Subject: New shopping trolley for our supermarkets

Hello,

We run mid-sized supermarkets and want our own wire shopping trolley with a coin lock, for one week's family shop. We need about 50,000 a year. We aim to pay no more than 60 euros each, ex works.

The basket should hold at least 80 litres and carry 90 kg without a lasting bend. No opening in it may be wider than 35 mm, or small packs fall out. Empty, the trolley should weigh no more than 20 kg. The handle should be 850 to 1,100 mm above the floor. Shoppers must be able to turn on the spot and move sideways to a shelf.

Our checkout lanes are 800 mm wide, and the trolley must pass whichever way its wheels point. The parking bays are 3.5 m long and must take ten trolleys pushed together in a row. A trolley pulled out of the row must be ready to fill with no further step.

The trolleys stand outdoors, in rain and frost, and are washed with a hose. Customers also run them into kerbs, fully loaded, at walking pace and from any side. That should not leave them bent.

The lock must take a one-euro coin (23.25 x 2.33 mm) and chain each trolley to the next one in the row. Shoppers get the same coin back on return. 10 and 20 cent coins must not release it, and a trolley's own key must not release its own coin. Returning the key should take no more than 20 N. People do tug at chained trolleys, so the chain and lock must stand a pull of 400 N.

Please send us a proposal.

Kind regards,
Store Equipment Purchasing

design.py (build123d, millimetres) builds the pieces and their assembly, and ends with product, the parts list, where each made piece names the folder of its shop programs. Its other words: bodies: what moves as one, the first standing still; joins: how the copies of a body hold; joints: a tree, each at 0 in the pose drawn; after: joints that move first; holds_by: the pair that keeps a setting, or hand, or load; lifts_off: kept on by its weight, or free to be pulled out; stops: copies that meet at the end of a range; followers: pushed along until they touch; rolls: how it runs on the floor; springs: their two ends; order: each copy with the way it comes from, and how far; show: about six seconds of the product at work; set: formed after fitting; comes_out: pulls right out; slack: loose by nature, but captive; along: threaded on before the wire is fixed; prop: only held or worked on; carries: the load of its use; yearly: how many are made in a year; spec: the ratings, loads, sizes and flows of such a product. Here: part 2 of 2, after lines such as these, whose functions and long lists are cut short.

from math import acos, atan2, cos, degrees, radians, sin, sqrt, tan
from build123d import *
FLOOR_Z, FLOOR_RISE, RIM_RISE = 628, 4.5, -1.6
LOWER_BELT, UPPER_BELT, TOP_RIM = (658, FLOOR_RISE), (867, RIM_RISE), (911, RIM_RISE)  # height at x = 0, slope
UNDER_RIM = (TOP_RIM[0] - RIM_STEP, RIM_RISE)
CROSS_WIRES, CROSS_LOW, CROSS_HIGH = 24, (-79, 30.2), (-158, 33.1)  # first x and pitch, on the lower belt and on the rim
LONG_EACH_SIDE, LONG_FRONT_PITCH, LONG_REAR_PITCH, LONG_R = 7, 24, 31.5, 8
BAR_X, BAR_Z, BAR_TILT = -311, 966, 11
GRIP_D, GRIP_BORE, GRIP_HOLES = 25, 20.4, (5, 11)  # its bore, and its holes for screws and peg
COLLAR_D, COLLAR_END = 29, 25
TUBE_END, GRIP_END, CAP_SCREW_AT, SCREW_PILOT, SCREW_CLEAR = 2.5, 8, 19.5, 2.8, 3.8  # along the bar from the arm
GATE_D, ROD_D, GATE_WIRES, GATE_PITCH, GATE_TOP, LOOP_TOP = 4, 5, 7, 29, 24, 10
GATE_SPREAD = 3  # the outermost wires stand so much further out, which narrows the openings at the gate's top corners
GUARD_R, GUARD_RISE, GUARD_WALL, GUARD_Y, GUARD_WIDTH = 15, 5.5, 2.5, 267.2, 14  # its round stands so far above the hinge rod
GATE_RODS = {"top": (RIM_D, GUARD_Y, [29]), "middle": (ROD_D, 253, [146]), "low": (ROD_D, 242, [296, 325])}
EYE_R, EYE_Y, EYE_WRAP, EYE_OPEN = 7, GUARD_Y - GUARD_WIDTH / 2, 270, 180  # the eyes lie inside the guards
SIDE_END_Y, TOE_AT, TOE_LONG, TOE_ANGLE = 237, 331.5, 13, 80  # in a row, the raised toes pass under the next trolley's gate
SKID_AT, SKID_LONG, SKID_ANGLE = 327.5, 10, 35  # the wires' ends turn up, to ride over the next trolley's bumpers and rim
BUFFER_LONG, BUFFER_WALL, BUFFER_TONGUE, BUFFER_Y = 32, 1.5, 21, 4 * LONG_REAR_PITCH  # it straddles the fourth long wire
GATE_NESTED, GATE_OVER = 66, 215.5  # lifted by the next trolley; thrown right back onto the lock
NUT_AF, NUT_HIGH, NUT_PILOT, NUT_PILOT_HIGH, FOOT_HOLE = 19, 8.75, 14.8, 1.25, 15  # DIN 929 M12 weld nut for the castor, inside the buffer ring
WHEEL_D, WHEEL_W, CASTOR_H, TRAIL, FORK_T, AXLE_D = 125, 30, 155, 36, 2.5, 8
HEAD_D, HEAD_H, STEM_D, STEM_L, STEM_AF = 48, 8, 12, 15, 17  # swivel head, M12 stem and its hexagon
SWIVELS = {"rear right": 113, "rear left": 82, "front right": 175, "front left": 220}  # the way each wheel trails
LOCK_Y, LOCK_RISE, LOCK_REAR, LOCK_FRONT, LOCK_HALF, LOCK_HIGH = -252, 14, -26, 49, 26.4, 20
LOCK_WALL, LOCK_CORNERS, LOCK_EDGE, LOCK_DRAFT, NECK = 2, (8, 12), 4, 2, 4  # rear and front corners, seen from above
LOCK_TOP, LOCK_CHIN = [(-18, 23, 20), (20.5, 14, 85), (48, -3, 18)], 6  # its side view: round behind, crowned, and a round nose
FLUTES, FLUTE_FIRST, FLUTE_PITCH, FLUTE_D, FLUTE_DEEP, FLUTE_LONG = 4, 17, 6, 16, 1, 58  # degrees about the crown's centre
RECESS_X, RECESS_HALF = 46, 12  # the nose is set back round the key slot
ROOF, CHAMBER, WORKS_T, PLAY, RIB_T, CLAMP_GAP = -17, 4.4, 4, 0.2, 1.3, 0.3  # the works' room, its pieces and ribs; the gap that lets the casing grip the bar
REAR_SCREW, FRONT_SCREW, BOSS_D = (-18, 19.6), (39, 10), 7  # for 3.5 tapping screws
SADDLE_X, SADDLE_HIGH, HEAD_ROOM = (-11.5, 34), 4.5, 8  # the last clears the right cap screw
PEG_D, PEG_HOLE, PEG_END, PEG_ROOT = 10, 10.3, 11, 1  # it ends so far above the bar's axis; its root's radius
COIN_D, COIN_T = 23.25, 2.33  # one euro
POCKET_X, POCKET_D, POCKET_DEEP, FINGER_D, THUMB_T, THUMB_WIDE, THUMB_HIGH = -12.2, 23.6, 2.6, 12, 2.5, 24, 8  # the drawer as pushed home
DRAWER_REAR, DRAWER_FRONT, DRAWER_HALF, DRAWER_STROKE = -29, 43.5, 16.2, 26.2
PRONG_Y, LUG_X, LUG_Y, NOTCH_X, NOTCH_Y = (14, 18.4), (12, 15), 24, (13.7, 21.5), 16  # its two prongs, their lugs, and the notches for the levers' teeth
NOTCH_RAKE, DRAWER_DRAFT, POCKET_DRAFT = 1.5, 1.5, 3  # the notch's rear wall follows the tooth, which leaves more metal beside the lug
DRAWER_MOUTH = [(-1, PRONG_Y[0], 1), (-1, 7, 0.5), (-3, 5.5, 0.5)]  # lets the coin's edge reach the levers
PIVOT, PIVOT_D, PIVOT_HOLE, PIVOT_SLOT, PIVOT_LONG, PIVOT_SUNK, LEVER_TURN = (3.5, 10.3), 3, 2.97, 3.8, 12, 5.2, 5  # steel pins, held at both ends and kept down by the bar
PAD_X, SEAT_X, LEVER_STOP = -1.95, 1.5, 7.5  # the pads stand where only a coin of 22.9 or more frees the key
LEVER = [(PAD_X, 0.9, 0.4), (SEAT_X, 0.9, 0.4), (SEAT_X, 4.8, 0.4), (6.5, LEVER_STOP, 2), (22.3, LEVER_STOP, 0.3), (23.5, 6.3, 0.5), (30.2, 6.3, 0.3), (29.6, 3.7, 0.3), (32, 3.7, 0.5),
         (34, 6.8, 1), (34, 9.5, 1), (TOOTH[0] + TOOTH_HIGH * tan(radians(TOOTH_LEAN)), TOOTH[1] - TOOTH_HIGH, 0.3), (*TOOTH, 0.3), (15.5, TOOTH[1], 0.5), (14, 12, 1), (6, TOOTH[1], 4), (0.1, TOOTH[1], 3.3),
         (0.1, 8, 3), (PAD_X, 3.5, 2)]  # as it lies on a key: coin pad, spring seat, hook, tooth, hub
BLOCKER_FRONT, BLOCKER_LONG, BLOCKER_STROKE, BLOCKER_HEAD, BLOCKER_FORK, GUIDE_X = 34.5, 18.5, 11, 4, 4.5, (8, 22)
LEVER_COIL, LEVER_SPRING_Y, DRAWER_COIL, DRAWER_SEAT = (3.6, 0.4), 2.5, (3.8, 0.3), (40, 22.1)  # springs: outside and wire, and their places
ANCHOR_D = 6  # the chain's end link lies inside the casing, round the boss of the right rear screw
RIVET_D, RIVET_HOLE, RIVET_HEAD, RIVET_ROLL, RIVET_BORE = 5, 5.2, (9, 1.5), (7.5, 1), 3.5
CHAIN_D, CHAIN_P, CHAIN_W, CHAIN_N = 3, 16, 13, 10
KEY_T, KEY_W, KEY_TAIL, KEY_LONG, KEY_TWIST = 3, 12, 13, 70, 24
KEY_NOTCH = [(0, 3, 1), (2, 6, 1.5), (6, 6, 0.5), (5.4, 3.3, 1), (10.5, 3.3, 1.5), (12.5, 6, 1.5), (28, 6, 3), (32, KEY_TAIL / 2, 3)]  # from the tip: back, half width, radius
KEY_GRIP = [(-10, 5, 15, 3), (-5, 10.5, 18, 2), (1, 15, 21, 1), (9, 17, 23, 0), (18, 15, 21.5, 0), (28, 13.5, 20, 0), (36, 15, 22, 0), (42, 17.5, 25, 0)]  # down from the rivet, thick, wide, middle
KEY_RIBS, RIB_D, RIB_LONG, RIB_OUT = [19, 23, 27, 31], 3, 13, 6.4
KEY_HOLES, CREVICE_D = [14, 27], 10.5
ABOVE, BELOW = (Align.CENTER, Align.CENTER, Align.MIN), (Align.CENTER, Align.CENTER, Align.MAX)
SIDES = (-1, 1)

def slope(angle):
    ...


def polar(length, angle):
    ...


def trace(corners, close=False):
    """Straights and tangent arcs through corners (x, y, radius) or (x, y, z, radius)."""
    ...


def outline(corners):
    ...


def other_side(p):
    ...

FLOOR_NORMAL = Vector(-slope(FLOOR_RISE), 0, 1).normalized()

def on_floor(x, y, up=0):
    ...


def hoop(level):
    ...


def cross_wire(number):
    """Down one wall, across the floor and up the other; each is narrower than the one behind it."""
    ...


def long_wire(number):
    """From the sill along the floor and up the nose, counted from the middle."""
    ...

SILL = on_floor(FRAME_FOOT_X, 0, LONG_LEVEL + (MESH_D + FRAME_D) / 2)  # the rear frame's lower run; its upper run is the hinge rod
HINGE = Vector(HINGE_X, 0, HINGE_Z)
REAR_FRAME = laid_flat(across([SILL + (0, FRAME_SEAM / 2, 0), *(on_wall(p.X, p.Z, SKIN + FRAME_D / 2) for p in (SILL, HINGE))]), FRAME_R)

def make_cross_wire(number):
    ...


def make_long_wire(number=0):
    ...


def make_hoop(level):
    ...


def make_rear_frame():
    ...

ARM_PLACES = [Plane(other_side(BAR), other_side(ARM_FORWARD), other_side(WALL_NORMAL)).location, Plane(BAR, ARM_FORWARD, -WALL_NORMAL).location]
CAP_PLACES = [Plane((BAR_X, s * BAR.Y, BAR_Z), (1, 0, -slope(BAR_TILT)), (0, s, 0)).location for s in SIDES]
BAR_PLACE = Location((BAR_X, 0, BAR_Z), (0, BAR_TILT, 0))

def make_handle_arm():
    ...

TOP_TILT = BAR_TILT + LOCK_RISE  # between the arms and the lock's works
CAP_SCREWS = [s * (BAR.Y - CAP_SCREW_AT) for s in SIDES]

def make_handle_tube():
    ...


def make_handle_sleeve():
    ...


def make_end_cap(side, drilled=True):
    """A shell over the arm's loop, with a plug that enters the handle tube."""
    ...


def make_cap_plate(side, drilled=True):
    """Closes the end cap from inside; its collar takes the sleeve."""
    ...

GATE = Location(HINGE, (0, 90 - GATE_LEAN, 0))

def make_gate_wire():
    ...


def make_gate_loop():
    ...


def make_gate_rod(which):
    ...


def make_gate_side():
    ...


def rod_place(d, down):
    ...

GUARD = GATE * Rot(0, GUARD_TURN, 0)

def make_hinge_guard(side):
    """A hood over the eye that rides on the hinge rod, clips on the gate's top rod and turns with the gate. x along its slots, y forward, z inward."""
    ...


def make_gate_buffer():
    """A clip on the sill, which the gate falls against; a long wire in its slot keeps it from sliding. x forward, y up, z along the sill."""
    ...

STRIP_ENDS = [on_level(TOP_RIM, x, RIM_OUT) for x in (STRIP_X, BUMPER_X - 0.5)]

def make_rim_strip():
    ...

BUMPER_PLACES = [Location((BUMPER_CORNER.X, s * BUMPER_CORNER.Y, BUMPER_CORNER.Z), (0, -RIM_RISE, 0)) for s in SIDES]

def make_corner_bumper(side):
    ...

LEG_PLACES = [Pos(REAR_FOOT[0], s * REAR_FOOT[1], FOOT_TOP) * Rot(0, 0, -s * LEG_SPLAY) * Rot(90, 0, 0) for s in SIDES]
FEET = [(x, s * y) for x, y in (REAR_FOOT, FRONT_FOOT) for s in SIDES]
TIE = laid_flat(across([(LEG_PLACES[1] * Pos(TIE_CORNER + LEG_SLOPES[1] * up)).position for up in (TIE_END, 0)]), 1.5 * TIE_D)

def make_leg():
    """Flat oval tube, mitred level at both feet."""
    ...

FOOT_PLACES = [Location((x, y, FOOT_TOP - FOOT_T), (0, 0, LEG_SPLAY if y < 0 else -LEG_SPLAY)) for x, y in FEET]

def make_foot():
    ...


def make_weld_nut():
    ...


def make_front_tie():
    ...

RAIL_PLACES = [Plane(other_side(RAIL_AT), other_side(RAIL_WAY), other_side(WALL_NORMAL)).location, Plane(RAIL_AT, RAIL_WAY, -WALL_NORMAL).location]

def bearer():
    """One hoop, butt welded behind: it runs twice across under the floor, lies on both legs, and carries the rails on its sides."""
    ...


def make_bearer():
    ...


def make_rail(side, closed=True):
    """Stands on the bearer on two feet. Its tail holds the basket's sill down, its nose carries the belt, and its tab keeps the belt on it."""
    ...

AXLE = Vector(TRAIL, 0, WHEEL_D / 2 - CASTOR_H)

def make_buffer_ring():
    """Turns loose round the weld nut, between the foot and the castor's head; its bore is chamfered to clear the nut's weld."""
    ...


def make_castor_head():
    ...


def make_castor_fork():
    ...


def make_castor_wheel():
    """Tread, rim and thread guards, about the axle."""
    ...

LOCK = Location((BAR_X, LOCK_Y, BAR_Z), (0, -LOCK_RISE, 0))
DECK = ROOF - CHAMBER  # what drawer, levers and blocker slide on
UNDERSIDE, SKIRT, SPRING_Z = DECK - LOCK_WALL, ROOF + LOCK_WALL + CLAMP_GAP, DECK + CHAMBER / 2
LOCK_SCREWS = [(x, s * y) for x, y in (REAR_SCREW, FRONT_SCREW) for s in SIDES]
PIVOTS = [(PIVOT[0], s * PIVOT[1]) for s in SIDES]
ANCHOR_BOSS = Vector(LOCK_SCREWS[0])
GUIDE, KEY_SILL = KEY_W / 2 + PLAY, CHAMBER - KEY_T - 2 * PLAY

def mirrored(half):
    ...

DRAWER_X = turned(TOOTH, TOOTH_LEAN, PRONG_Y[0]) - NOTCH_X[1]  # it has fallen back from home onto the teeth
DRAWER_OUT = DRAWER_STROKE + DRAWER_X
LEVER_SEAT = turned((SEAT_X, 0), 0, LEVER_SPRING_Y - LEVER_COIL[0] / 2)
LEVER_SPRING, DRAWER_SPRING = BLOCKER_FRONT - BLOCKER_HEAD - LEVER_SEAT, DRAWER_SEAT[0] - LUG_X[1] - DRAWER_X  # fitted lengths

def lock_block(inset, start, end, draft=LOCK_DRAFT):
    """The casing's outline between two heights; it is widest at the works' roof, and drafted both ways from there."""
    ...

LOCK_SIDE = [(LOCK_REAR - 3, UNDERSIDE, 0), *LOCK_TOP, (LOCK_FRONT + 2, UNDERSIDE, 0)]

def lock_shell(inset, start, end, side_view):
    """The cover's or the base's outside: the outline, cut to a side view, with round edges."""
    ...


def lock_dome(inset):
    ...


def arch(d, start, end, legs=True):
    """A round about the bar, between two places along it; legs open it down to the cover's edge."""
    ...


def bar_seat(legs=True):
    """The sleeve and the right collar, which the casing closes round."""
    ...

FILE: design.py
def grip_rib(d, long):
    with BuildPart() as rib:
        with BuildSketch():
            SlotOverall(long, d, rotation=90)
            split(bisect_by=Plane.YZ)
        revolve(axis=Axis.Y)
    return rib.part


def key_recess():
    with BuildPart() as recess:
        with BuildSketch(Plane.XY.offset(ROOF)):
            with Locations((RECESS_X, 0)):
                RectangleRounded(LOCK_HALF, 2 * RECESS_HALF, LOCK_WALL, align=(Align.MIN, Align.CENTER))
        extrude(amount=LOCK_HIGH, both=True, taper=-1)
    return recess.part

def anchor_room():
    """The end link's bed in the cover's edge"""
    with BuildPart() as room:
        with BuildSketch(Plane.XY.offset(SKIRT + CHAIN_D)):
            with Locations((ANCHOR_BOSS.X + ANCHOR_D / 2 + CHAIN_D + PLAY, ANCHOR_BOSS.Y + CHAIN_W / 2 + PLAY)):
                Rectangle(2 * CHAIN_W, 2 * CHAIN_W, align=Align.MAX)
            with Locations(ANCHOR_BOSS):
                Circle(ANCHOR_D / 2, mode=Mode.SUBTRACT)
        extrude(amount=-CHAIN_D, taper=-0.6)
    return room.part


def make_lock_cover():
    crown = trace(LOCK_SIDE).edges().filter_by(GeomType.CIRCLE).sort_by(SortBy.RADIUS)[-1]
    flutes = [crown.arc_center + polar(crown.radius + FLUTE_D / 2 - FLUTE_DEEP, 90 - FLUTE_FIRST - k * FLUTE_PITCH) for k in range(FLUTES)]
    with BuildPart() as cover:
        add(lock_dome(0))
        with Locations(*((p.X, 0, p.Y) for p in flutes)):
            add(grip_rib(FLUTE_D, FLUTE_LONG), mode=Mode.SUBTRACT)
        add(arch(GRIP_D + 2 * LOCK_WALL, LOCK_HALF / 2, LOCK_HALF + NECK) & lock_block(-NECK, SKIRT, LOCK_HIGH))
        add(lock_dome(LOCK_WALL), mode=Mode.SUBTRACT)
        with BuildSketch(Plane.XY.offset(SKIRT)):  # each boss runs out into the nearest wall
            for (x, y), turn in zip(LOCK_SCREWS, (-90, 90, 0, 0)):
                SlotArc(Edge.make_line((x, y), polar(BOSS_D, turn) + (x, y)), BOSS_D)
            with Locations((RECESS_X - LOCK_WALL, 0)):
                Rectangle(BOSS_D, 2 * FRONT_SCREW[1], align=(Align.MIN, Align.CENTER))
        add(extrude(amount=LOCK_HIGH - SKIRT, taper=-0.6, mode=Mode.PRIVATE) & lock_dome(LOCK_WALL * 0.75))
        with BuildSketch(Plane.XY.offset(SKIRT)):
            with Locations(*LOCK_SCREWS):
                Circle(SCREW_PILOT / 2 + 0.05)
        add(extrude(amount=LOCK_HIGH - SKIRT, taper=0.5, mode=Mode.PRIVATE) & lock_dome(LOCK_WALL * 1.1), mode=Mode.SUBTRACT)
        add([bar_seat(), anchor_room(), key_recess()], mode=Mode.SUBTRACT)
    return cover.part


def pad(x0, x1, y0, y1, high=CHAMBER, on=DECK):
    """A drafted rib and its mirror image."""
    with BuildPart() as rib:
        with BuildSketch(Plane.XY.offset(on)):
            with Locations(*(((x0 + x1) / 2, s * (y0 + y1) / 2) for s in SIDES)):
                Rectangle(x1 - x0, y1 - y0)
        extrude(amount=high, taper=0.6)
    return rib.part


def make_lock_body():
    """The roof of the works, with two saddles that bear on the bar and fit inside the cover"""
    top, side = ROOF + LOCK_WALL, LOCK_HALF - LOCK_WALL - 0.6
    with BuildPart() as body:
        add(lock_block(0, ROOF, top))
        add(pad(*SADDLE_X, side - LOCK_WALL, side, SADDLE_HIGH, top))
        add([bar_seat(legs=False), key_recess()], mode=Mode.SUBTRACT)
        with BuildSketch(Plane.XY.offset(top)):  # a peg through both walls of the handle tube keeps the lock from turning
            Circle(PEG_D / 2 + 0.05)
            Circle(PEG_D / 2 - LOCK_WALL, mode=Mode.SUBTRACT)
        extrude(amount=PEG_END - top, taper=0.6)
        fillet(body.edges(Select.LAST).group_by(Axis.Z)[0].sort_by(SortBy.RADIUS)[-1], PEG_ROOT)
        for places, d in ((LOCK_SCREWS, SCREW_CLEAR), (PIVOTS[:1], PIVOT_HOLE), ([(top * slope(TOP_TILT), CAP_SCREWS[0] - LOCK_Y)], HEAD_ROOM)):
            with Locations(*((x, y, top) for x, y in places)):
                Hole(d / 2, LOCK_WALL)
        with BuildSketch(Plane.XY.offset(ROOF)):  # the left pin stands in a slot, which takes up the scatter of the pins' distance
            with Locations(PIVOTS[1]):
                SlotOverall(PIVOT_SLOT, PIVOT_HOLE, rotation=90)
        extrude(amount=LOCK_WALL, mode=Mode.SUBTRACT)
    return body.part


def lock_mouths():
    """The drawer's opening behind and the key slot in front."""
    with BuildPart() as mouths:
        for x, half, sill in ((LOCK_REAR, DRAWER_HALF + PLAY, 0), (RECESS_X, GUIDE, KEY_SILL)):
            with BuildSketch(Plane.XY.offset(DECK + sill)):
                with Locations((x, 0)):
                    Rectangle(4 * LOCK_WALL, 2 * (half + sill * slope(0.6)))
            extrude(amount=CHAMBER, taper=-0.6)
    return mouths.part


def make_lock_base():
    """The tray that holds the works."""
    fence = PRONG_Y[1] + PLAY
    with BuildPart() as base:
        add(lock_shell(0, ROOF, UNDERSIDE - 1, [(LOCK_REAR - 1, 0, 0), (LOCK_REAR - 1, UNDERSIDE, 0), (LOCK_FRONT + 0.5, UNDERSIDE, LOCK_CHIN), (LOCK_FRONT + 0.5, 0, 0)]))
        add(lock_block(LOCK_WALL, ROOF, DECK, 1), mode=Mode.SUBTRACT)
        for rib in (pad(LOCK_REAR, LUG_X[0] - DRAWER_STROKE, DRAWER_HALF + PLAY, LOCK_HALF),  # rear screws; they guide the drawer and stop it when open
                    pad(LUG_X[1], LOCK_FRONT, fence, fence + RIB_T),  # they back its prongs and stop it at home
                    pad(DRAWER_SEAT[0], DRAWER_SEAT[0] + LOCK_WALL, fence + RIB_T / 2, LOCK_HALF),  # seat of its spring
                    pad(*GUIDE_X, GUIDE, LEVER_STOP),  # blocker guides, which the levers fall against
                    pad(PIVOT[0], BLOCKER_FRONT - BLOCKER_HEAD - BLOCKER_STROKE, 0, 0.5),  # parts the lever springs and stops the blocker
                    pad(BLOCKER_FRONT + 1, LOCK_FRONT, GUIDE, PRONG_Y[0] - PLAY),  # front screws and key guides
                    pad(BLOCKER_FRONT, LOCK_FRONT, 0, GUIDE + 1, KEY_SILL)):
            add(rib & lock_block(LOCK_WALL * 0.9, ROOF, DECK))
        add([lock_mouths(), key_recess()], mode=Mode.SUBTRACT)
        with BuildSketch(Plane.XY.offset(UNDERSIDE)):
            with Locations(*PIVOTS):
                Circle(BOSS_D / 2)
        extrude(amount=0.5 - PIVOT_SUNK, taper=2)
        with Locations(*((x, y, DECK) for x, y in PIVOTS)):
            Hole(PIVOT_HOLE / 2, PIVOT_SUNK)
        with Locations(*((x, y, ROOF) for x, y in LOCK_SCREWS)):
            Hole(SCREW_CLEAR / 2, CHAMBER + LOCK_WALL)
    return base.part


def make_coin_drawer():
    """A pocket for the coin and two prongs that run beside the levers, so that these can turn only when it is home"""
    inner, outer = PRONG_Y
    half = [(DRAWER_REAR, DRAWER_HALF, 2), (LUG_X[0], DRAWER_HALF, 0.3), (LUG_X[0], LUG_Y, 0.5), (LUG_X[1], LUG_Y, 0.5), (LUG_X[1], outer, 0), (DRAWER_FRONT, outer, 1), (DRAWER_FRONT, inner, 1),
            (NOTCH_X[1], inner, 0.15), (NOTCH_X[1], NOTCH_Y, 0.3), (NOTCH_X[0] + NOTCH_RAKE, NOTCH_Y, 1), (NOTCH_X[0], inner, 0.3), *DRAWER_MOUTH]
    with BuildPart() as drawer:
        with BuildSketch():
            add(outline(mirrored(half[::-1])))
        extrude(amount=WORKS_T, taper=DRAWER_DRAFT)
        with BuildSketch(Plane.XY.offset(WORKS_T)):
            with Locations((DRAWER_REAR + THUMB_T / 2 + 0.2, 0)):
                SlotOverall(THUMB_WIDE, THUMB_T, rotation=90)
        extrude(amount=THUMB_HIGH - WORKS_T, taper=DRAWER_DRAFT)
        for d, deep in ((FINGER_D, WORKS_T), (POCKET_D, POCKET_DEEP)):
            with BuildSketch(Plane.XY.offset(WORKS_T - deep)):
                with Locations((POCKET_X, 0)):
                    Circle(d / 2)
            extrude(amount=deep, taper=-POCKET_DRAFT, mode=Mode.SUBTRACT)
    return drawer.part


def make_lock_lever():
    """The coin turns it by its pad: the hook leaves the key, and the tooth enters the drawer's notch"""
    with BuildPart() as lever:
        with BuildSketch():
            add(outline([(x - PIVOT[0], y - PIVOT[1], r) for x, y, r in LEVER]))
            Circle(PIVOT_D / 2 + 0.06, mode=Mode.SUBTRACT)
        extrude(amount=WORKS_T / 2, both=True)
    return lever.part


def make_blocker():
    """Follows the key out and stands between the hooks, so that the drawer stays shut"""
    half = [(0, KEY_W / 2, 0.5), (-BLOCKER_LONG, KEY_W / 2, 0.5), (-BLOCKER_LONG, BLOCKER_FORK, 0.5), (-BLOCKER_HEAD, BLOCKER_FORK, 0.2)]
    with BuildPart() as blocker:
        with BuildSketch():
            add(outline(mirrored(half)))
        extrude(amount=WORKS_T / 2, both=True)
    return blocker.part


def make_spring(d, wire, long):
    with BuildPart() as spring:
        Cylinder(d / 2, long, align=ABOVE)
        Hole(d / 2 - wire)
    return spring.part


def make_pivot_pin():
    with BuildPart() as pin:
        Cylinder(PIVOT_D / 2, PIVOT_LONG, align=ABOVE)
        chamfer(pin.edges().filter_by(GeomType.CIRCLE), 0.3)
    return pin.part

def make_coin():
    with BuildPart() as coin:
        Cylinder(COIN_D / 2, COIN_T, align=ABOVE)
    return coin.part


def make_rivet(grip):
    """Semi-tubular rivet, as set."""
    r, bore, (head, high), (roll, thick) = RIVET_D / 2, RIVET_BORE / 2, RIVET_HEAD, RIVET_ROLL
    with BuildPart() as rivet:
        with BuildSketch(Plane.XZ):
            add(outline([(0, high, 0), (head / 2, high, high - 0.3), (head / 2, 0, 0), (r, 0, 0), (r, -grip, 0), (roll / 2, -grip, 0), (roll / 2, -grip - thick, thick - 0.2),
                         (bore, -grip - thick, thick - 0.2), (bore, thick - grip, 0), (0, thick - grip, 0)]))
        revolve(axis=Axis.Z)
    return rivet.part

def make_screw(long):
    """Pan-head tapping screw, 3.5."""
    with BuildPart() as screw:
        with BuildSketch(Plane.XZ):
            add(outline([(0, -long, 0), (0.35, -long, 0), (1.75, 2.8 - long, 0), (1.75, 0, 0), (3.3, 0, 0), (3.3, 2.6, 1.4), (0, 2.6, 0)]))
        revolve(axis=Axis.Z)
        with Locations((0, 0, 2.6)):
            for turn in (0, 90):
                Box(3.6, 0.8, 1.6, rotation=(0, 0, turn), align=BELOW, mode=Mode.SUBTRACT)
    return screw.part


# ---------------------------------------------------------------- chain and key: every link is welded; the first lies in the lock, and the last on the key's rivet
END_LINK = LOCK * Location((ANCHOR_BOSS.X + (ANCHOR_D - CHAIN_P) / 2, ANCHOR_BOSS.Y, ROOF + LOCK_WALL + CHAIN_D / 2), (0, 0, 90))
CHAIN_HANGS = (END_LINK * Pos(0, (CHAIN_P + CHAIN_D) / 2)).position
CHAIN_TOP = CHAIN_HANGS + (0, 0, CHAIN_D / 2 + 0.02)
LINKS = [Pos(0, 0, -CHAIN_P / 2 - k * (CHAIN_P - 0.02)) * Rot(0, 0, 90 * (k % 2) + KEY_TWIST * k / (CHAIN_N - 1)) * Rot(90, 0, 0) for k in range(CHAIN_N)]
LAST_LINK = Location(((RIVET_D - CHAIN_P) / 2 + 0.02, 0, (KEY_T + CHAIN_D) / 2), (0, 0, 90))  # flat on the key, whose x runs down from the rivet
KEY = Pos(CHAIN_TOP) * LINKS[-1] * LAST_LINK.inverse()
KEY_RIVET, KEY_STACK = Pos(0, 0, KEY_T / 2 + CHAIN_D), KEY_T + CHAIN_D


def make_link():
    r = (CHAIN_W - CHAIN_D) / 2
    with BuildPart() as link:
        with BuildSketch(Plane.XZ):
            with Locations((r, 0)):
                Circle(CHAIN_D / 2)
        sweep(path=trace([(x * r, y * (CHAIN_P + CHAIN_D) / 2, r) for x, y in ((1, -1), (1, 1), (-1, 1), (-1, -1))], close=True))
    return link.part.solid()


def make_chain():
    link = make_link()
    return Part([place * link for place in LINKS])


KEY_BLADE = mirrored([*((KEY_LONG - back, half, r) for back, half, r in KEY_NOTCH), (-KEY_TAIL / 2, KEY_TAIL / 2, KEY_TAIL / 2 - 0.5)])
KEY_PIERCED = [(0, RIVET_HOLE), *((x, 4) for x in KEY_HOLES)]  # for the rivet, and holes that key the grip


def make_key():
    with BuildPart() as key:
        with BuildSketch():
            add(outline(KEY_BLADE))
            for x, d in KEY_PIERCED:
                with Locations((x, 0)):
                    Circle(d / 2, mode=Mode.SUBTRACT)
        extrude(amount=KEY_T / 2, both=True)
    return key.part


def key_insert():
    """What the grip is moulded over, and the crevices round the rivet, which the melt doesn't enter."""
    with BuildPart() as insert:
        add([make_key(), KEY_RIVET * make_rivet(KEY_STACK), LAST_LINK * make_link()])
        with Locations(KEY_RIVET):
            Cylinder(CREVICE_D / 2, KEY_STACK, align=BELOW)
    return insert.part


def make_key_grip():
    """It tapers to the chain, and is waisted and ribbed for the fingers."""
    (top, *_), (end, *_) = KEY_GRIP[0], KEY_GRIP[-1]
    with BuildPart() as grip:
        for x, thick, wide, middle in KEY_GRIP:
            with BuildSketch(Plane.YZ.offset(x)):
                with Locations((0, middle)):
                    RectangleRounded(wide, thick, thick * 0.48)
        loft()
        with BuildSketch(Plane.XZ):  # draft on both ends
            Polygon((top + 0.1, LAST_LINK.position.Z), (top + 1.1, -12), (end - 1.1, -12), (end - 0.1, 0), (end - 1.1, 12), (top + 1.1, 12), align=None)
        extrude(amount=20, both=True, mode=Mode.INTERSECT)
        with Locations(*((x, 0, s * RIB_OUT) for x in KEY_RIBS for s in SIDES)):
            add(grip_rib(RIB_D, RIB_LONG))
        add(key_insert(), mode=Mode.SUBTRACT)
    return grip.part


CASTORS = {name: Location((*foot, CASTOR_H), (0, 0, turn)) for (name, turn), foot in zip(SWIVELS.items(), FEET)}
LONG_NUMBERS = range(1 - LONG_EACH_SIDE, LONG_EACH_SIDE)

if __name__ == "__main__":
    cross = {n: cross_wire(n)[0] * make_cross_wire(n) for n in range(1, CROSS_WIRES + 1)}
    long, corner, arm, leg, foot = make_long_wire(), make_long_wire(LONG_EACH_SIDE), make_handle_arm(), make_leg(), make_foot()
    ring, head, fork, wheel = make_buffer_ring(), make_castor_head(), make_castor_fork(), make_castor_wheel()
    gate_wire, gate_side, buffer, strip = make_gate_wire(), make_gate_side(), make_gate_buffer(), make_rim_strip()
    lever, lever_spring, cap_screw, lock_screw = make_lock_lever(), make_spring(*LEVER_COIL, LEVER_SPRING), make_screw(13), make_screw(19)
    rods = {which: [GATE * Pos(rod_place(d, x)) * make_gate_rod(which) for x in xs] for which, (d, _, xs) in GATE_RODS.items()}
    side_lean = degrees(atan2(EYE_Y - SIDE_END_Y, SKID_AT))
    strip_ends = [[other_side(p) for p in STRIP_ENDS], STRIP_ENDS]
    assembly = Compound(children=[
        cross[1],  # Cross wire 01
        cross[2],  # Cross wire 02
        cross[3],  # Cross wire 03
        cross[4],  # Cross wire 04
        cross[5],  # Cross wire 05
        cross[6],  # Cross wire 06
        cross[7],  # Cross wire 07
        cross[8],  # Cross wire 08
        cross[9],  # Cross wire 09
        cross[10],  # Cross wire 10
        cross[11],  # Cross wire 11
        cross[12],  # Cross wire 12
        cross[13],  # Cross wire 13
        cross[14],  # Cross wire 14
        cross[15],  # Cross wire 15
        cross[16],  # Cross wire 16
        cross[17],  # Cross wire 17
        cross[18],  # Cross wire 18
        cross[19],  # Cross wire 19
        cross[20],  # Cross wire 20
        cross[21],  # Cross wire 21
        cross[22],  # Cross wire 22
        cross[23],  # Cross wire 23
        cross[24],  # Cross wire 24
        *[long_wire(n)[0] * long for n in LONG_NUMBERS],  # Long wire
        *[long_wire(s * LONG_EACH_SIDE)[0] * corner for s in SIDES],  # Corner wire
        hoop(LOWER_BELT)[0] * make_hoop(LOWER_BELT),  # Lower belt
        hoop(UPPER_BELT)[0] * make_hoop(UPPER_BELT),  # Upper belt
        hoop(UNDER_RIM)[0] * make_hoop(UNDER_RIM),  # Lower rim
        hoop(TOP_RIM)[0] * make_hoop(TOP_RIM),  # Top rim
        REAR_FRAME[0] * make_rear_frame(),  # Rear frame
        *[place * arm for place in ARM_PLACES],  # Handle arm
        *[place * leg for place in LEG_PLACES],  # Leg
        *[place * foot for place in FOOT_PLACES],  # Foot
        *[place * make_weld_nut() for place in FOOT_PLACES],  # Weld nut
        TIE[0] * make_front_tie(),  # Front tie
        RAIL_PLACES[0] * make_rail(-1),  # Right rail
        RAIL_PLACES[1] * make_rail(1),  # Left rail
        bearer()[0] * make_bearer(),  # Cross bearer
        *[Pos(place.position) * ring for place in CASTORS.values()],  # Buffer ring
        *[Pos(place.position) * head for place in CASTORS.values()],  # Castor head
        *[place * fork for place in CASTORS.values()],  # Castor fork
        *[place * Pos(AXLE) * wheel for place in CASTORS.values()],  # Castor wheel
        *[GATE * Pos(0, s * ((k + 1.5) * GATE_PITCH + GATE_SPREAD * (k == GATE_WIRES - 1))) * gate_wire for s in SIDES for k in range(GATE_WIRES)],  # Gate wire
        GATE * make_gate_loop(),  # Gate loop
        *[GATE * Location((0, s * EYE_Y), (0, 0, -s * side_lean)) * Rot(90, 0, 0) * gate_side for s in SIDES],  # Gate side
        *rods["top"],  # Gate top rod
        *rods["middle"],  # Gate middle rod
        *rods["low"],  # Gate low rod
        GUARD * Location((0, -GUARD_Y), (-90, 0, 0)) * make_hinge_guard(-1),  # Right hinge guard
        GUARD * Location((0, GUARD_Y), (90, 0, 0)) * make_hinge_guard(1),  # Left hinge guard
        *[Location(SILL + (0, s * BUFFER_Y, 0), (90, 0, FLOOR_RISE)) * buffer for s in SIDES],  # Gate buffer
        *[Plane(a, x_dir=(b - a).cross(Vector(0, 1, 0)), z_dir=b - a).location * strip for a, b in strip_ends],  # Rim strip
        BUMPER_PLACES[0] * make_corner_bumper(-1),  # Right bumper
        BUMPER_PLACES[1] * make_corner_bumper(1),  # Left bumper
        BAR_PLACE * make_handle_tube(),  # Handle tube
        BAR_PLACE * make_handle_sleeve(),  # Handle sleeve
        CAP_PLACES[0] * make_end_cap(-1),  # Right end cap
        CAP_PLACES[1] * make_end_cap(1),  # Left end cap
        CAP_PLACES[0] * make_cap_plate(-1),  # Right cap plate
        CAP_PLACES[1] * make_cap_plate(1),  # Left cap plate
        *[BAR_PLACE * Location((0, y, 0.15 - COLLAR_D / 2), (180, 0, 0)) * cap_screw for y in CAP_SCREWS],  # Cap screw
        LOCK * make_lock_cover(),  # Lock cover
        LOCK * make_lock_body(),  # Lock body
        LOCK * make_lock_base(),  # Lock base
        *[LOCK * Pos(x, y, DECK - PIVOT_SUNK) * make_pivot_pin() for x, y in PIVOTS],  # Pivot pin
        *[LOCK * Location((PIVOT[0], s * PIVOT[1], DECK + WORKS_T / 2), (90 - 90 * s, 0, LEVER_TURN)) * lever for s in SIDES],  # Lock lever
        LOCK * Pos(BLOCKER_FRONT, 0, DECK + WORKS_T / 2) * make_blocker(),  # Blocker
        *[LOCK * Location((LEVER_SEAT, s * LEVER_SPRING_Y, SPRING_Z), (0, 90, 0)) * lever_spring for s in SIDES],  # Lever spring
        LOCK * Pos(DRAWER_X, 0, DECK) * make_coin_drawer(),  # Coin drawer
        LOCK * Location((*DRAWER_SEAT, SPRING_Z), (0, -90, 0)) * make_spring(*DRAWER_COIL, DRAWER_SPRING),  # Drawer spring
        *[LOCK * Location((x, y, UNDERSIDE), (180, 0, 0)) * lock_screw for x, y in LOCK_SCREWS],  # Lock screw
        LOCK * Pos(POCKET_X + DRAWER_X, 0, DECK + WORKS_T - POCKET_DEEP) * make_coin(),  # Coin
        END_LINK * make_link(),  # End link
        Pos(CHAIN_TOP) * make_chain(),  # Chain
        KEY * KEY_RIVET * make_rivet(KEY_STACK),  # Key rivet
        KEY * make_key(),  # Key
        KEY * make_key_grip(),  # Key grip
    ])


def copies(name, count):
    return [f"{name}-{k + 1}" for k in range(count)]


def made(names, material, finish, **more):
    return {name: {"folder": name.lower().replace(" ", "_"), "material": material, "finish": finish, **more} for name in names}


def in_lock(x, y, z):
    return (LOCK * Pos(x, y, z)).position


def both(name):
    return [f"Right {name}", f"Left {name}"]


CROSS_NAMES = [f"Cross wire {n:02}" for n in range(1, CROSS_WIRES + 1)]
CROSSES, LONGS = [f"{name}-1" for name in CROSS_NAMES], copies("Long wire", len(LONG_NUMBERS)) + copies("Corner wire", 2)
BELTS, ARMS = ["Lower belt-1", "Upper belt-1", "Lower rim-1"], copies("Handle arm", 2)
GATE_UPRIGHTS = copies("Gate wire", 2 * GATE_WIRES) + ["Gate loop-1"] + copies("Gate side", 2)
GATE_BARS = ["Gate top rod-1", "Gate middle rod-1", *copies("Gate low rod", 2)]
HANDS = [(1, "Right", -1), (2, "Left", 1)]
CASTOR = "trolley swivel castor 125 x 30 with thread guards, stem M12 x 15 with locking patch, 100 kg"
CHAIN = f"wide-link chain {CHAIN_D} x {CHAIN_P} x {CHAIN_W}, {CHAIN_W - 2 * CHAIN_D} wide inside, {CHAIN_N + 1} welded links, 55 kg, zinc-plated"
WIRE, ZINC, DARK, GREY = "structural steel S355", "zinc steel", "#2b3038 plastic", "#474c52 plastic"
FORWARD, UP = (in_lock(*way) - LOCK.position for way in ((1, 0, 0), (0, 0, 1)))
GATE_DOWN, GATE_FRONT = ((GATE * Pos(*way)).position - HINGE for way in ((1, 0, 0), (0, 0, 1)))
KEY_FACE = (KEY * Pos(0, 0, 1)).position - KEY.position

product = {
    "name": "Wire shopping trolley with coin lock",
    "yearly": 50000,
    "pieces": {
        **made([*CROSS_NAMES, "Long wire", "Corner wire", "Lower belt", "Upper belt", "Lower rim", "Top rim", "Rear frame", "Handle arm", "Front tie", "Cross bearer",
                "Gate wire", "Gate loop", "Gate top rod", "Gate middle rod", "Gate low rod"], WIRE, ZINC),
        **made(["Gate side"], WIRE, ZINC, set=True),
        **made(["Leg", "Foot", "Handle tube"], "mild steel S235", ZINC),
        **made(both("rail"), "structural steel S355MC", ZINC, set=True),
        **made(["Buffer ring", "Gate buffer", *both("end cap"), *both("cap plate")], "PP", DARK),
        **made(both("hinge guard"), "PA6", DARK),
        **made(both("bumper"), "PP", GREY),
        **made(["Rim strip"], "PVC", GREY),
        **made(["Handle sleeve"], "PVC", "#46505e plastic"),
        **made(["Lock cover", "Lock body", "Lock base"], "PA6-GF30", DARK),
        **made(["Lock lever", "Blocker"], "sintered stainless steel", "stainless steel"),
        **made(["Coin drawer"], "zinc", "zinc"),
        **made(["Drawer spring", "Lever spring"], "stainless steel 304", "stainless steel"),
        **made(["Key"], "structural steel S355", ZINC),
        **made(["Key grip"], "PVC", "#b02030 plastic"),
        "Castor head": {"bought": CASTOR, "material": "zinc steel", "finish": ZINC, "grams": 100, "threads": [{"male": True, "d": STEM_D, "pitch": 1.75, "from": [0, 0, 0], "to": [0, 0, STEM_L]}]},
        "Castor fork": {"bought": CASTOR, "material": "zinc steel", "finish": ZINC, "grams": 190},
        "Castor wheel": {"bought": CASTOR, "material": "rubber", "finish": "#3c3f43 rubber", "grams": 330},  # a rubber tread on a plastic centre
        "Cap screw": {"bought": "TAPPING 3.5x13"},
        "Lock screw": {"bought": "TAPPING 3.5x19"},
        "Pivot pin": {"bought": "ISO2338 3x12", "finish": "stainless steel"},
        "Weld nut": {"bought": "hexagon weld nut DIN 929 M12, plain", "material": "mild steel", "finish": ZINC, "grams": 14,
                     "threads": [{"male": False, "d": STEM_D, "pitch": 1.75, "from": [0, 0, -NUT_HIGH], "to": [0, 0, NUT_PILOT_HIGH]}]},
        "Key rivet": {"bought": "semi-tubular steel rivet 5 x 9, rolled over", "material": "zinc steel", "finish": ZINC, "grams": 1.6, "set": True},
        "End link": {"bought": CHAIN, "material": "mild steel", "finish": ZINC, "grams": 2.8},
        "Chain": {"bought": CHAIN, "material": "mild steel", "finish": ZINC, "grams": 28},
        "Coin": {"bought": "coin 23.25 x 2.33", "material": "brass", "finish": "brass", "grams": 7.5, "prop": True},
    },
    "bodies": {
        "frame": ["Leg-1"],
        "gate": [*GATE_UPRIGHTS, *GATE_BARS, "Right hinge guard-1", "Left hinge guard-1"],
        **{f"{name} {part}": [f"Castor {part}-{k}"] for k, name in enumerate(CASTORS, 1) for part in ("fork", "wheel")},
        "blocker": ["Blocker-1"], "right lever": ["Lock lever-1"], "left lever": ["Lock lever-2"], "drawer": ["Coin drawer-1"], "coin": ["Coin-1"],
        "chain": ["Chain-1", "Key-1", "Key rivet-1", "Key grip-1"],
    },
    "joins": [
        # Wires are resistance welded where they cross; the two rim wires and the chassis are MIG welded.
        # Each nut carries its castor alone: it is tacked by its projections, MIG welded all round, and its thread is re-tapped after welding.
        *[[a, b, "weld"] for a in CROSSES for b in LONGS + BELTS],
        *[[a, b, "weld"] for a in LONGS for b in BELTS + ["Rear frame-1"]],
        *[[a, b, "weld"] for a in BELTS + ["Top rim-1"] for b in ["Rear frame-1", *ARMS]],
        ["Top rim-1", "Lower rim-1", "weld"],
        *[[a, b, "weld"] for a in GATE_UPRIGHTS for b in GATE_BARS],
        *[[nut, foot, "weld"] for nut, foot in zip(copies("Weld nut", 4), copies("Foot", 4))],
        *[[f"Leg-{k}", b, "weld"] for k in (1, 2) for b in (f"Foot-{k}", f"Foot-{k + 2}", "Front tie-1", "Cross bearer-1")],
        *[[f"{hand} rail-1", "Cross bearer-1", "weld"] for _, hand, _ in HANDS],  # the basket is not welded on: the rails' clinched wings and tails shut it in
        *[join for k, hand, _ in HANDS for join in ([f"Rim strip-{k}", "Top rim-1", "snap"], *([f"{hand} bumper-1", rim, "snap"] for rim in ("Top rim-1", "Lower rim-1")),
                                                    [f"{hand} hinge guard-1", "Gate top rod-1", "snap"], [f"Gate buffer-{k}", "Rear frame-1", "snap"])],
        *[[pin, shell, "press"] for pin in copies("Pivot pin", 2) for shell in ("Lock base-1", "Lock body-1")],  # the pins keep the works shut until the screws are in
        ["Key rivet-1", "Key-1", "stake"],
        *[["Key grip-1", insert, "overmould"] for insert in ("Key-1", "Key rivet-1", "Chain-1")],
    ],

    "joints": [
        {"name": "gate", "type": "hinge", "on": "frame", "moves": "gate", "at": HINGE, "axis": [0, -1, 0], "range": [0, GATE_OVER], "holds_by": "hand"},
        *[{"name": f"{name} swivel", "type": "hinge", "on": "frame", "moves": f"{name} fork", "at": place.position, "axis": [0, 0, 1]} for name, place in CASTORS.items()],
        *[{"name": f"{name} wheel", "type": "hinge", "on": f"{name} fork", "moves": f"{name} wheel", "at": (place * Pos(AXLE)).position, "axis": polar(1, SWIVELS[name] - 90)} for name, place in CASTORS.items()],
        # The next trolley's key pushes the blocker in; the levers then fall shut and unlatch the drawer, which springs out.
        # The shopper pushes it back with a coin, which lifts the levers 2.5 degrees past 0 while the drawer is home
        {"name": "blocker", "type": "slide", "on": "frame", "moves": "blocker", "at": in_lock(BLOCKER_FRONT - BLOCKER_LONG, 0, SPRING_Z), "axis": FORWARD, "range": [-BLOCKER_STROKE, 0]},
        *[{"name": f"{hand.lower()} lever", "type": "hinge", "on": "frame", "moves": f"{hand.lower()} lever", "at": in_lock(PIVOT[0], s * PIVOT[1], SPRING_Z), "axis": UP * -s,
           "range": [0, LEVER_TURN]} for _, hand, s in HANDS],
        {"name": "drawer", "type": "slide", "on": "frame", "moves": "drawer", "at": in_lock(POCKET_X, 0, SPRING_Z), "axis": -FORWARD, "range": [0, DRAWER_OUT],
         "after": {"blocker": -BLOCKER_STROKE}, "holds_by": ["Lock lever-1", "Coin drawer-1"]},
        {"name": "coin", "type": "slide", "on": "drawer", "moves": "coin", "at": in_lock(POCKET_X + DRAWER_X, 0, SPRING_Z), "axis": UP, "range": [0, 30],
         "after": {"blocker": -BLOCKER_STROKE, "drawer": DRAWER_OUT}, "comes_out": True, "lifts_off": True},
        {"name": "chain", "type": "hinge", "on": "frame", "moves": "chain", "at": CHAIN_HANGS, "axis": [0, 1, 0], "slack": True},
    ],
    "stops": [
        {"joint": "gate", "at": 0, "between": ["Gate wire-4", "Gate buffer-1"]},
        {"joint": "gate", "at": GATE_OVER, "between": ["Gate side-1", "Lock cover-1"]},
        *[{"joint": "blocker", "at": at, "between": ["Blocker-1", "Lock base-1"]} for at in (0, -BLOCKER_STROKE)],
        *[{"joint": f"{hand.lower()} lever", "at": LEVER_TURN, "between": [f"Lock lever-{k}", "Lock base-1"]} for k, hand, _ in HANDS],
        {"joint": "drawer", "at": DRAWER_OUT, "between": ["Coin drawer-1", "Lock base-1"]},
        {"joint": "coin", "at": 0, "between": ["Coin-1", "Coin drawer-1"]},
    ],
    "followers": [{"joint": f"{hand.lower()} lever", "between": [f"Lock lever-{k}", "Blocker-1"], "toward": 1} for k, hand, _ in HANDS],
    "springs": [
        {"copy": "Drawer spring-1", "from": ["frame", in_lock(*DRAWER_SEAT, SPRING_Z)], "to": ["drawer", in_lock(LUG_X[1] + DRAWER_X, DRAWER_SEAT[1], SPRING_Z)]},
        *[{"copy": f"Lever spring-{k}", "from": [f"{hand.lower()} lever", in_lock(LEVER_SEAT, s * LEVER_SPRING_Y, SPRING_Z)],
           "to": ["blocker", in_lock(LEVER_SEAT + LEVER_SPRING, s * LEVER_SPRING_Y, SPRING_Z)]} for k, hand, s in HANDS],
    ],
    "order": [
        {"group": "basket", "steps": [
            {"put": ["Lower belt-1"]},
            {"put": CROSSES, "from": [0, 0, 1], "travel": 300},
            *[{"put": [name], "from": [1, 0, 0], "travel": 900} for name in BELTS[1:]],
            {"put": ["Top rim-1"], "from": [0, 0, 1], "travel": 60},
            {"put": ["Rear frame-1"], "path": [[20, 0, -10], [900, 0, 0]]},
            {"put": LONGS[:-2], "from": [0, 0, -1], "travel": 300},
            *[{"put": [f"Corner wire-{k}"], "path": [[-5, -5 * s, -3], [0, 0, -300]]} for k, _, s in HANDS],
            *[{"put": [arm], "from": [0, s, 0], "travel": 60} for arm, s in zip(ARMS, SIDES)]]},
        {"group": "gate", "steps": [{"put": ["Gate top rod-1"]}, {"put": GATE_UPRIGHTS, "from": -GATE_FRONT, "travel": 40}, {"put": GATE_BARS[1:], "from": GATE_FRONT, "travel": 40}]},
        {"group": "handle", "steps": [{"put": ["Handle sleeve-1"]}, *[{"put": [f"{hand} cap plate-1"], "from": [0, s, 0], "travel": 40} for _, hand, s in HANDS]]},
        {"group": "key", "steps": [{"put": ["Key-1"]}, {"put": ["Chain-1", "End link-1"], "from": KEY_FACE, "travel": 20}, {"put": ["Key rivet-1"], "from": KEY_FACE, "travel": 20},
                                   {"put": ["Key grip-1"], "from": [0, 0, -1], "travel": 80}]},  # moulded round them
        {"group": "works", "steps": [
            {"put": ["Lock base-1"]},
            *[{"put": names, "from": UP, "travel": 20} for names in (
                copies("Pivot pin", 2), ["Blocker-1"], ["Coin drawer-1"], ["Coin-1"], copies("Lock lever", 2), ["Drawer spring-1", *copies("Lever spring", 2)], ["Lock body-1"])]]},
        *[{"group": f"foot {k}", "steps": [{"put": [f"Foot-{k}"]}, {"put": [f"Weld nut-{k}"], "from": [0, 0, -1], "travel": 20}]} for k in range(1, 5)],
        {"put": ["Front tie-1"]},
        {"put": copies("Leg", 2), "from": [1, 0, 1], "travel": 100},
        *[{"put": [f"@foot {k}"], "from": [0, 0, -1], "travel": 30} for k in range(1, 5)],
        {"put": ["Cross bearer-1"], "from": [0, 0, 1], "travel": 50},
        {"put": ["Right rail-1", "Left rail-1"], "from": [0, 0, 1], "travel": 50},  # chassis, basket and gate are then plated, each on its own
        {"put": ["@basket"], "path": [on_floor(-27, 0, 0.2) - on_floor(0, 0), FLOOR_NORMAL * 100]},  # its sill slides forward under the rails' tails
        {"put": copies("Gate buffer", 2), "path": [[10, 0, 0.8], [0, 0, 400]]},
        {"put": ["@gate"], "path": [GATE_FRONT * 22 - GATE_DOWN * 14, [0, 0, 400]]},
        {"put": ["Right hinge guard-1", "Left hinge guard-1"], "from": HINGE - (GUARD * Pos(1, 0, 0)).position, "travel": 60},
        {"put": copies("Buffer ring", 4), "from": [0, 0, -1], "travel": 30},
        *[{"put": [f"Castor {part}-{k}" for part in ("head", "fork", "wheel")], "from": [0, 0, -1], "travel": 40} for k in range(1, 5)],
        {"put": copies("Rim strip", 2), "from": [0, 0, 1], "travel": 30},
        {"put": ["Right bumper-1", "Left bumper-1"], "from": [-slope(RIM_RISE), 0, 1], "travel": 60},
        {"put": ["@handle"], "from": [-1, 0, 0], "travel": 130},
        {"put": ["Handle tube-1"], "from": [0, 1, 0], "travel": 600},
        *[{"put": [f"{hand} end cap-1"], "from": [0, s, 0], "travel": 50} for _, hand, s in HANDS],
        {"put": copies("Cap screw", 2), "from": [-slope(BAR_TILT), 0, -1], "travel": 25},
        {"put": ["@works"], "from": -UP, "travel": 50},
        {"put": ["@key"], "from": -FORWARD, "travel": 30},
        {"put": ["Lock cover-1"], "from": UP, "travel": 40},
        {"put": copies("Lock screw", 4), "from": -UP, "travel": 35},
    ],
    "rolls": {"along": [1, 0, 0], "wheels": [[f"{name} wheel", f"Castor wheel-{k}"] for k, name in enumerate(CASTORS, 1)]},
    "show": [
        {"move": {"roll": 400, **{f"{name} swivel": 180 - turn for name, turn in SWIVELS.items()}}, "seconds": 1.5},
        {"move": {"gate": GATE_NESTED}, "seconds": 1.2},
        {"move": {"gate": 0}, "seconds": 0.8},
        {"move": {"blocker": -BLOCKER_STROKE}, "seconds": 0.5},
        {"move": {"drawer": DRAWER_OUT}, "seconds": 0.3},
        {"move": {"coin": 30}, "seconds": 0.7},
    ],
    "carries": [{"on": CROSSES, "newtons": 1000}],
    "spec": {"size": [980, None, 980],
             "loads": [{"on": "End link-1", "newtons": 500, "way": [-1, 0, 0], "at": CHAIN_HANGS}]},  # a tug on a chained trolley
}
